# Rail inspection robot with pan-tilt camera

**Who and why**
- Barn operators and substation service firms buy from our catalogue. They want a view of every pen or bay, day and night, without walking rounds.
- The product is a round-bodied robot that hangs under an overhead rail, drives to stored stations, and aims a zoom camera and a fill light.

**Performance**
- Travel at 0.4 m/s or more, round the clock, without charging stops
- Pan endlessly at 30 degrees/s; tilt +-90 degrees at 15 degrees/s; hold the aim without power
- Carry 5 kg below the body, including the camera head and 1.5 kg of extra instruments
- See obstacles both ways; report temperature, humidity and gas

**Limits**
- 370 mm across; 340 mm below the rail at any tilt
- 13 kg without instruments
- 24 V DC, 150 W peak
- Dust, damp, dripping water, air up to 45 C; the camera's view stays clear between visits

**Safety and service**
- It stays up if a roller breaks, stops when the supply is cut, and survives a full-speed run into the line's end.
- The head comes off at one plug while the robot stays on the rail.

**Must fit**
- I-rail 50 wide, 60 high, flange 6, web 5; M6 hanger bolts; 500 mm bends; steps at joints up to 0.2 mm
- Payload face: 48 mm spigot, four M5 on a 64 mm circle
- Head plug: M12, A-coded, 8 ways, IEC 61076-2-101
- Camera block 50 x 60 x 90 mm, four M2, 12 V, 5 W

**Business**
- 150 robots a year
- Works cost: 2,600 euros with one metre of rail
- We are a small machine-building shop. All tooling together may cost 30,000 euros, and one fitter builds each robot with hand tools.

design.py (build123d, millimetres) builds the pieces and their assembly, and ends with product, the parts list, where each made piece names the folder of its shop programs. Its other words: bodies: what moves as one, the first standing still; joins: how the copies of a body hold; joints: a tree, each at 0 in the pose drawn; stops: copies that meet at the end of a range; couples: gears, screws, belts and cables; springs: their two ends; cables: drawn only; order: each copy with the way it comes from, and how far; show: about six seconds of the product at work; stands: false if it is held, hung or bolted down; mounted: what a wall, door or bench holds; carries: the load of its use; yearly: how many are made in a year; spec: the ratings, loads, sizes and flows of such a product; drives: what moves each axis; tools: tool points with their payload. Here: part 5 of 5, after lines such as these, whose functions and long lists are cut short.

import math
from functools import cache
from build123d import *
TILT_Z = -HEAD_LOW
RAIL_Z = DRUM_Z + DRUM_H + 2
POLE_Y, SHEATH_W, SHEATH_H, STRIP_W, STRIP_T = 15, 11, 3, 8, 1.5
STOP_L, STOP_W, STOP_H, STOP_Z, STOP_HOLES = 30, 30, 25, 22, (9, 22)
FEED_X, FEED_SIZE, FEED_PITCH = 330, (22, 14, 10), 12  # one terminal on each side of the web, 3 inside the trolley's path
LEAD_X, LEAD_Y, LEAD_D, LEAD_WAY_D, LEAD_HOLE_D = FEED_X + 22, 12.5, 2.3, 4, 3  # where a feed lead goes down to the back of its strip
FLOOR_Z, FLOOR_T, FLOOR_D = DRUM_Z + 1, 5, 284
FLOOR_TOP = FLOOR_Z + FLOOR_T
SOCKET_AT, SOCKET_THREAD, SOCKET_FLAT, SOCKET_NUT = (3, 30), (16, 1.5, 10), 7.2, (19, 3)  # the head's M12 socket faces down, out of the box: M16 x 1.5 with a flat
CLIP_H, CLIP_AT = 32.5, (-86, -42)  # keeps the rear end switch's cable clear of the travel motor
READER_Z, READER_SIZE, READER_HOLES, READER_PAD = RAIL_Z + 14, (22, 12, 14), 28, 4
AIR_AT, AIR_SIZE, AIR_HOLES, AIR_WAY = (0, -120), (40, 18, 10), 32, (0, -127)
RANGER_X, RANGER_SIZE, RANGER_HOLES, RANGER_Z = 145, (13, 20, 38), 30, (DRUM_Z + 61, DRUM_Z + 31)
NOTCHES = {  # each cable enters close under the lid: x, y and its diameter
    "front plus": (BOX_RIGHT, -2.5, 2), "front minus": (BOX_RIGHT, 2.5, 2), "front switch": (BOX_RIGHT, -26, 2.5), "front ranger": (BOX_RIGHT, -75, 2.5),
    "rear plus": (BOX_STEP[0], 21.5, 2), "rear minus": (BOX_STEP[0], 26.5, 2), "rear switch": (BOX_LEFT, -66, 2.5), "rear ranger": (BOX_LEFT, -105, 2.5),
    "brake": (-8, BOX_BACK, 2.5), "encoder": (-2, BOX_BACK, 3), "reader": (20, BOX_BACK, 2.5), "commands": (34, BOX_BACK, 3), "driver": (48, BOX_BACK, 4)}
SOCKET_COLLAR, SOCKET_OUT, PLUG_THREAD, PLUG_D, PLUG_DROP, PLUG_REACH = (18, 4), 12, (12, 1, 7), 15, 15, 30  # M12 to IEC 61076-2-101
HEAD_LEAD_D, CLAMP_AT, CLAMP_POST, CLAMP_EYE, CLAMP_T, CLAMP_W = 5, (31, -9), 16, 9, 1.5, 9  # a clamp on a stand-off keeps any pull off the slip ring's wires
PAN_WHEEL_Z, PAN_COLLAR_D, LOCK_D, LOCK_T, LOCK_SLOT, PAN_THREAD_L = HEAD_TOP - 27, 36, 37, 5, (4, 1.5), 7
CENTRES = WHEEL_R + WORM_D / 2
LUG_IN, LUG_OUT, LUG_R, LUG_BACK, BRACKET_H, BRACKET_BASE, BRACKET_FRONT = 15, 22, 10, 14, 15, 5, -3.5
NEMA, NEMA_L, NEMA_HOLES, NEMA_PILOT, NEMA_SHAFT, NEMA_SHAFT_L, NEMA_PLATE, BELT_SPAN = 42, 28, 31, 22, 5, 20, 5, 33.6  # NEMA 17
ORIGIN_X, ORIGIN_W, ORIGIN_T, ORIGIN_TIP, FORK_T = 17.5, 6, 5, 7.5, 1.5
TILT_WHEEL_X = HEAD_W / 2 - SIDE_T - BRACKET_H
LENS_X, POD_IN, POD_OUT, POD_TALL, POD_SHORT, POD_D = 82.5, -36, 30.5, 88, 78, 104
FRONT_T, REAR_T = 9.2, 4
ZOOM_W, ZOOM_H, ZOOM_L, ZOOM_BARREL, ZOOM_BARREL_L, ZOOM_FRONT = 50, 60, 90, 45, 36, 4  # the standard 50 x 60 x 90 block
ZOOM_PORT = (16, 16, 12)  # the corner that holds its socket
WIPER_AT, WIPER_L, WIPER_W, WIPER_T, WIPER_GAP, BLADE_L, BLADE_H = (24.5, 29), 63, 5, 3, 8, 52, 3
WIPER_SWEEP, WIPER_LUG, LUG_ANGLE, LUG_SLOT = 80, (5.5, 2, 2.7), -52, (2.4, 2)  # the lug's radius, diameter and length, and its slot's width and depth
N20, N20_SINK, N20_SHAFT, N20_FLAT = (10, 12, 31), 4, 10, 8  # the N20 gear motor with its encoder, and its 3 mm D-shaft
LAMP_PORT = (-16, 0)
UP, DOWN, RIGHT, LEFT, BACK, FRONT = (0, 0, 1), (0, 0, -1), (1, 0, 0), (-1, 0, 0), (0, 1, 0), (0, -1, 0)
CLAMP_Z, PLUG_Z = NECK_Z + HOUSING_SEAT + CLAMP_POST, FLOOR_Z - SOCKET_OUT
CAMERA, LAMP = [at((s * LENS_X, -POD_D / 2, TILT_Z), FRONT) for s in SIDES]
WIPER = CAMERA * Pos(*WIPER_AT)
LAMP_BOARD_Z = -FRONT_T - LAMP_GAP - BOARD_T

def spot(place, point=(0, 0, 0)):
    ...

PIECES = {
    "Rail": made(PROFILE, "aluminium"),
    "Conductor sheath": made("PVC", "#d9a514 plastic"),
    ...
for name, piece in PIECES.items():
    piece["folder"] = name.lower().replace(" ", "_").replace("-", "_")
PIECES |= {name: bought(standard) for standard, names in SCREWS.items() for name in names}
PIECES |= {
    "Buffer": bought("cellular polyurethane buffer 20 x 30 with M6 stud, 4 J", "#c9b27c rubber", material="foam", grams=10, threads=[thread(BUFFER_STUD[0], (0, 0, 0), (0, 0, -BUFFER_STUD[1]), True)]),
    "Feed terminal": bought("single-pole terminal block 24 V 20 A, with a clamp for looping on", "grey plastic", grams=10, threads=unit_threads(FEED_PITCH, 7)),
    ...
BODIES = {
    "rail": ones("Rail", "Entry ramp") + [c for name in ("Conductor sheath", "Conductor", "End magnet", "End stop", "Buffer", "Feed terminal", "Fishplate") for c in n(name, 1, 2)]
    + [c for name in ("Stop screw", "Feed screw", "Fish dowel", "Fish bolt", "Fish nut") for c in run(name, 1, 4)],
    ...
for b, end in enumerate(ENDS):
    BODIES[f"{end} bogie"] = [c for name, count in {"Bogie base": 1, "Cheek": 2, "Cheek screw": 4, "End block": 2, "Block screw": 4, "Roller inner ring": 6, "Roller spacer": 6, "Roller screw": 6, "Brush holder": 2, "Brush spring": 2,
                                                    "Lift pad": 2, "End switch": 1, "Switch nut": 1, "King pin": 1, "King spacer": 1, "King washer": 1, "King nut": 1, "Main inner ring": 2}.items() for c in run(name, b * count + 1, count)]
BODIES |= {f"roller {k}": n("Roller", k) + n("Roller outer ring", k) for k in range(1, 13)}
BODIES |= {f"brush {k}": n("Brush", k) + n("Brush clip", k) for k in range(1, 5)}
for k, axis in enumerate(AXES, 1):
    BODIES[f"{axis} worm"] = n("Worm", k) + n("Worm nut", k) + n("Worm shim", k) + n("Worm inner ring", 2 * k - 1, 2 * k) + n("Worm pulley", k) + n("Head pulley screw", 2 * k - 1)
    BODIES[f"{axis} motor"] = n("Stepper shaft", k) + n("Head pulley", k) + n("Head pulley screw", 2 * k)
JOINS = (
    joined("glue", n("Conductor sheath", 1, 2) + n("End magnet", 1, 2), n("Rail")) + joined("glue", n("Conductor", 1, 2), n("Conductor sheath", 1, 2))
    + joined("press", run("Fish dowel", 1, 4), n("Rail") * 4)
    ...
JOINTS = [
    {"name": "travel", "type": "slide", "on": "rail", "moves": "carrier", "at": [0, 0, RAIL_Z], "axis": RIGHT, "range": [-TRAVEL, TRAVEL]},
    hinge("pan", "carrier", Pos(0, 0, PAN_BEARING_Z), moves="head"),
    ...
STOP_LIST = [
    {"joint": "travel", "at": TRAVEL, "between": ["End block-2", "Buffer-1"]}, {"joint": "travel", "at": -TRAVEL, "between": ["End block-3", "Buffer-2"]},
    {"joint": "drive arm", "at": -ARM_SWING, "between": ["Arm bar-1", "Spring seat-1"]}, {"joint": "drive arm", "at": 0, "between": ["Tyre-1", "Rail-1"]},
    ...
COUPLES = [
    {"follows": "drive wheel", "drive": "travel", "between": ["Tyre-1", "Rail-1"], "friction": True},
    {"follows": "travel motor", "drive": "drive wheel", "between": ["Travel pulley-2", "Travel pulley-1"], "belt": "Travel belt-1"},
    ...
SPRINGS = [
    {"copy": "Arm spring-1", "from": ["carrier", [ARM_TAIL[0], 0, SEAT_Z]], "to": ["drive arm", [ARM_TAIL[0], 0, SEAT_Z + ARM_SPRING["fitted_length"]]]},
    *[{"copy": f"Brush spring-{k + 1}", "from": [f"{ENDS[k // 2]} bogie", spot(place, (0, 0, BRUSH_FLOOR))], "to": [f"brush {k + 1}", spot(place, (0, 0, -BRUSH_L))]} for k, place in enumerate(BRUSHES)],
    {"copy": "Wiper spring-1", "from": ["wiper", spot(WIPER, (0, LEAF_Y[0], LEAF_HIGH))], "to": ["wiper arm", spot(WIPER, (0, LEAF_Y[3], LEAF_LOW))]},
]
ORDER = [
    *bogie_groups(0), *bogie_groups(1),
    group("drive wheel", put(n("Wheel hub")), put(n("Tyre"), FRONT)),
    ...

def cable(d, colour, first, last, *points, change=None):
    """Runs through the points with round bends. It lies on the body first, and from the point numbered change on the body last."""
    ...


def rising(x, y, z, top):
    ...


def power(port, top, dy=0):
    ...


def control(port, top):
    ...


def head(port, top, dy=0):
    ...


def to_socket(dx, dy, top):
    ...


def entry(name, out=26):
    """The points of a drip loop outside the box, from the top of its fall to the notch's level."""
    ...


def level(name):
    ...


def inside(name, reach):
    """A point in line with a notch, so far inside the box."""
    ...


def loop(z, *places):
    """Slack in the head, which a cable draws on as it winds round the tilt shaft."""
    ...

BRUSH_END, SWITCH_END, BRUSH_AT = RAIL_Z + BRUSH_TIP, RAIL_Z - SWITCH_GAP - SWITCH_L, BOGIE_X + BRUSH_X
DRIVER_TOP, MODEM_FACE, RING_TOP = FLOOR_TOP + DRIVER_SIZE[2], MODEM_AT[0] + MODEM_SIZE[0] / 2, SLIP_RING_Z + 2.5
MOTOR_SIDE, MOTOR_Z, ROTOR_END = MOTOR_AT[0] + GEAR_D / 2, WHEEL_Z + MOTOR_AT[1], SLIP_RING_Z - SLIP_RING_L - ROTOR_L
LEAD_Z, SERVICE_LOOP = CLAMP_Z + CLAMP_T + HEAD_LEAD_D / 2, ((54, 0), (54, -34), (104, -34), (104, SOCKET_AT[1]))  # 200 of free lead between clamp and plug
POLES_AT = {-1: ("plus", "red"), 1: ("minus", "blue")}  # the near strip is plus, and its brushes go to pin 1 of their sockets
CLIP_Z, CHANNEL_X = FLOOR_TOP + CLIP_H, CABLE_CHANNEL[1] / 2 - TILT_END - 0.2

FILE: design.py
# Supply rails
#     Every branch has a diode in series, so a robot hung the wrong way round draws nothing, and a time-lag fuse that its plug and cable bear.
#   24 V drive, held to 3.5 A by the motor driver's setting, on a 5 A fuse: through the power board's stop relay, which the control board holds in, to the motor driver; a clamp takes the energy of braking.
#   24 V head, 1.6 A on a 2 A fuse: through the M12 socket under the lower plate, the head's lead and the slip ring to the head board; there 12 V 1.2 A for camera, lamp and wiper, and 5 V and 3.3 V for the logic.
#   24 V safe, 0.25 A, with the control rail on a 1 A fuse: brake and relay coil. It has no hold-up, so both drop within 20 ms when the wall's emergency stop cuts the line.
#   24 V control, 0.4 A: behind a diode; the control board makes 5 V 1 A from it for the sensors, and 3.3 V for its processor.
#     Its hold-up capacitors charge through 100 ohms, with 0.23 A at most, and give back through a diode. Switching on puts 0.1 A2s through the 1 A fuse, which melts at 2.
#   24 V modem, 0.15 A on a 0.5 A fuse.
# Loads and inputs
#   Travel motor: motor driver, phase and Hall cable. Brake: the control board's switched output. Encoder, end switches, range sensors, code reader, air sensor: control board, a cable each.
#     An end switch's pulse is latched by an interrupt.
#   Pan and tilt steppers, 1 A: two drivers on the head board. Origin switches: head board. Wiper motor and its encoder: the head board's bridge and two inputs, through the tilt shaft.
#   Camera: 12 V and Ethernet from the head board, through the tilt shaft; Ethernet goes on through the slip ring and the M12 socket to the modem. Lamp board: 12 V, two enables and the light level, through the tilt shaft.
#   The head's one lead carries 24 V, RS-485 and Ethernet; its M12 plug is the only one to part when the head comes off, and the box stays shut.
#   A TVS array guards the RS-485 pair at its socket on each board. On the control and head boards, sockets that take the same plug have the same supply pins; the others differ in series or in their number of ways.
#   The dog goes on the rotor before its wires get their plug. That passes the neck, and is put on the head board while the head's sides are open. The camera is plugged from behind, before its rear cover goes on.
#   The feed leads are soldered to the strips before these are bonded in, and the three cables in the tilt shaft are threaded before their contacts go into the plugs. The other plugs are not drawn
CABLES = [
    *[cable(LEAD_D, colour, "rail", "rail", (s * (FEED_X + FEED_SIZE[1] / 2), s * 9, RAIL_Z + STOP_Z), *rising(s * LEAD_X, s * LEAD_Y, RAIL_Z + STRIP_T, RAIL_Z + STOP_Z)[::-1]) for s, (_, colour) in POLES_AT.items()],
    *[cable(2, colour, f"brush {k}", "carrier", *rising(BRUSH_AT, s * POLE_Y, BRUSH_END, level(f"front {pole}") + 18), *entry(f"front {pole}"), *power("front brushes", level(f"front {pole}"), 2.5 * s)[::-1])
      for k, (s, (pole, colour)) in zip((1, 2), POLES_AT.items())],
    *[cable(2, colour, f"brush {k}", "carrier", *rising(-BRUSH_AT, s * POLE_Y, BRUSH_END, FLOOR_TOP + 5), *rising(-25, NOTCHES[f"rear {pole}"][1], FLOOR_TOP + 5, level(f"rear {pole}")), *power("rear brushes", level(f"rear {pole}"), 2.5 * s)[::-1])
      for k, (s, (pole, colour)) in zip((4, 3), POLES_AT.items())],
    cable(4, "red", "carrier", "carrier", *power("driver", level("driver")), *rising(NOTCHES["driver"][0], 70, DRIVER_TOP, level("driver"))[::-1]),
    cable(3, "red", "carrier", "carrier", *power("control", FLOOR_TOP + 28), *control("power", FLOOR_TOP + 28)[::-1]),
    cable(3, "grey", "carrier", "carrier", *control("driver", level("commands")), inside("commands", 30), *rising(NOTCHES["commands"][0], 70, DRIVER_TOP, level("commands"))[::-1]),
    cable(5, "black", "carrier", "drive arm", *rising(10, 76, DRIVER_TOP, FLOOR_TOP + 44), (MOTOR_SIDE, 66, FLOOR_TOP + 44), change=2),
    cable(2.5, "black", "drive arm", "carrier", (MOTOR_SIDE, 88, MOTOR_Z), (NOTCHES["brake"][0], 88, MOTOR_Z), inside("brake", -12), inside("brake", 125), *control("brake", level("brake"))[::-1]),
    cable(3, "grey", "drive arm", "carrier", (MOTOR_SIDE - 2, 107, MOTOR_Z), (NOTCHES["encoder"][0], 107, MOTOR_Z), inside("encoder", -12), inside("encoder", 125), *control("encoder", level("encoder"))[::-1]),

    cable(2.5, "grey", "front bogie", "carrier", *rising(BRUSH_AT, 0, SWITCH_END, level("front switch") + 18), *entry("front switch", 30), inside("front switch", 14), *control("front switch", level("front switch") - 4)[::-1]),
    cable(2.5, "grey", "rear bogie", "carrier", *rising(-BRUSH_AT, 0, SWITCH_END, CLIP_Z), (CLIP_AT[0], -18, CLIP_Z), (CLIP_AT[0], NOTCHES["rear switch"][1], CLIP_Z), inside("rear switch", -8), *control("rear switch", level("rear switch"))[::-1]),
    cable(2.5, "grey", "carrier", "carrier", *rising(0, 46, READER_Z - READER_SIZE[1] / 2, level("reader") + 18), (NOTCHES["reader"][0], 62, level("reader") + 18), inside("reader", -13), inside("reader", 125), *control("reader", level("reader"))[::-1]),
    cable(2.5, "grey", "carrier", "carrier", (RANGER_X + 5, -RANGER_SIZE[1] / 2, RANGER_Z[0]), (RANGER_X + 5, -30, RANGER_Z[0]), (118, NOTCHES["front ranger"][1], FLOOR_TOP + 26), inside("front ranger", -8), inside("front ranger", 14),
          *control("front ranger", level("front ranger"))[::-1]),
    cable(2.5, "grey", "carrier", "carrier", (-RANGER_X - 5, -RANGER_SIZE[1] / 2, RANGER_Z[1]), (-RANGER_X - 5, -30, RANGER_Z[1]), (-90, NOTCHES["rear ranger"][1], RANGER_Z[1]), inside("rear ranger", -8), inside("rear ranger", 7),
          *control("rear ranger", level("rear ranger"))[::-1]),
    cable(2.5, "grey", "carrier", "carrier", *rising(*AIR_WAY, FLOOR_Z, FLOOR_TOP + 26), *control("air", FLOOR_TOP + 26)[::-1]),
    cable(2.5, "red", "carrier", "carrier", *power("modem", FLOOR_TOP + 28), *rising(3, 6, FLOOR_Z - 11, FLOOR_TOP + 28)[::-1], (MODEM_FACE, 10, FLOOR_Z - 11)),
    cable(2.5, "grey", "carrier", "carrier", *control("modem", FLOOR_TOP + 24), *rising(-3, -2, FLOOR_Z - 10, FLOOR_TOP + 24)[::-1], (MODEM_FACE, -8, FLOOR_Z - 10)),
    cable(3, "red", "carrier", "carrier", *power("head", FLOOR_TOP + 22), *to_socket(3, 0, FLOOR_TOP + 22)),
    cable(2.5, "grey", "carrier", "carrier", *control("head", FLOOR_TOP + 19), (-8, -58, FLOOR_TOP + 19), (-8, 10, FLOOR_TOP + 19), *to_socket(-3, 1, FLOOR_TOP + 19)),
    cable(3, "blue", "carrier", "carrier", (MODEM_FACE, 2, FLOOR_Z - 16), *rising(-2, 3, FLOOR_Z - 16, FLOOR_TOP + 15), *to_socket(0, -3, FLOOR_TOP + 15)),
    cable(HEAD_LEAD_D, "black", "carrier", "carrier", *rising(0, 0, RING_TOP, LEAD_Z), *[(x, y, LEAD_Z) for x, y in SERVICE_LOOP], (SOCKET_AT[0] + PLUG_REACH, SOCKET_AT[1], PLUG_Z - PLUG_DROP)),
    *[cable(2, colour, "head", "head", (0, dy, ROTOR_END), (0, dy, TILT_Z + 11), (16 + dy, dy, TILT_Z + 11), (16 + dy, 16.5 + 2 * dy, TILT_Z + 11), head("slip ring", 0, 2 * dy)[0]) for colour, dy in (("red", -1.1), ("blue", 1.1))],
    cable(2.5, "black", "head", "head", (4, 37, PAN_WHEEL_Z - BELT_SPAN - NEMA / 2), head("pan motor", 0)[0]),
    cable(2.5, "black", "head", "head", (-8, NEMA / 2 - CENTRES, TILT_Z - 13), *head("tilt motor", TILT_Z - 13)[::-1]),
    cable(1.6, "grey", "head", "head", (ORIGIN_X, CENTRES + LUG_BACK, PAN_WHEEL_Z - 12.5), (ORIGIN_X, 51, PAN_WHEEL_Z - 12.5), (ORIGIN_X, 51, TILT_Z - 22), *head("pan origin", TILT_Z - 22)[::-1]),
    cable(1.6, "grey", "head", "head", (TILT_WHEEL_X - LUG_R - ORIGIN_T, -22, TILT_Z + ORIGIN_X), (-32, -22, TILT_Z + ORIGIN_X), (-32, -22, TILT_Z - 25), *head("tilt origin", TILT_Z - 25)[::-1]),
    cable(2.8, "black", "pods", "head", (ZOOM_W / 2 - ZOOM_PORT[0] - LENS_X, 39, TILT_Z + 25), (CHANNEL_X, 39, TILT_Z + 25), (CHANNEL_X, 1.4, TILT_Z + 32), (CHANNEL_X, 1.4, TILT_Z - 2.6), (-26.5, -1, TILT_Z - 1), (-26.5, 18, TILT_Z - 1),
          *loop(-21, (-26.5, 18), (-9, 44), (-35, 44)), *head("camera", TILT_Z - 21)[::-1], change=5),
    cable(2, "red", "pods", "head", spot(WIPER, (3, 0, N20_SINK - FRONT_T - N20[2])), (CHANNEL_X, -1.6, TILT_Z + WIPER_AT[1]), (CHANNEL_X, -1.6, TILT_Z - 1), (-27, -1, TILT_Z + 1.7), (-28.5, 14, TILT_Z + 1.7),
          *loop(-12, (-28.5, 14), (-38, 46)), *loop(-25, (-38, 46)), *head("wiper", TILT_Z - 25)[::-1], change=4),
    cable(2.2, "black", "pods", "head", (*spot(LAMP, (*LAMP_PORT, LAMP_BOARD_Z)),), (LENS_X + LAMP_PORT[0], 0, TILT_Z), (-24, 0, TILT_Z), (-25, 14.5, TILT_Z), *loop(-25, (-25, 14.5), (-3, 35), (-28.5, 35)), *head("lamp", TILT_Z - 25)[::-1], change=3),
]

product = {
    "name": "Ring-bodied rail inspection robot with pan-tilt camera and fill light",
    "yearly": 150,
    "pieces": PIECES,
    "bodies": BODIES,
    "joins": JOINS,
    "joints": JOINTS,
    "stops": STOP_LIST,
    "couples": COUPLES,
    "springs": SPRINGS,
    "cables": CABLES,
    "order": ORDER,
    "drives": [
        {"joint": "travel", "by": ["Gearhead-1", "Gearhead shaft-1"], "rated": 40, "peak": 50, "speed": 490, "brake": True},  # the tyre's grip limits it; the gear motor gives 80 N
        {"joint": "pan", "by": ["Stepper-1", "Stepper shaft-1"], "rated": 2, "peak": 3.5, "speed": 30},
        {"joint": "tilt", "by": ["Stepper-2", "Stepper shaft-2"], "rated": 2, "peak": 3.5, "speed": 15},
        {"joint": "wiper", "by": ["Wiper motor-1", "Wiper shaft-1"], "rated": 0.1, "peak": 0.2, "speed": 180},
    ],
    "tools": [{"on": "Camera plate-1", "at": spot(CAMERA), "payload_kg": 1.5}],  # what the neck's 5 kg leaves beside the head
    "carries": [{"on": ["Neck-1"], "newtons": 50}],
    "stands": False,
    "mounted": ["Rail-1"],
    "show": [
        {"move": {"travel": -180, "pan": -50}, "seconds": 1.2},
        {"move": {"tilt": 50}, "seconds": 0.8},
        {"light": True, "seconds": 0.4},
        {"move": {"travel": 200, "pan": 130, "tilt": -45}, "seconds": 1.8},
        {"move": {"travel": 0, "pan": 0, "tilt": 0}, "seconds": 1.4},
        {"move": {"wiper": WIPER_SWEEP - 2}, "seconds": 0.45},
        {"move": {"wiper": 0}, "seconds": 0.45},
    ],
    "spec": {"grams": 13700, "volts": 24, "watts": 150, "mates": [["Neck-1", "PCD 64"]],  # grams is an estimate for the robot and its section of rail
             "loads": [{"on": "Lower plate-1", "newtons": 510, "way": DOWN}]},
}
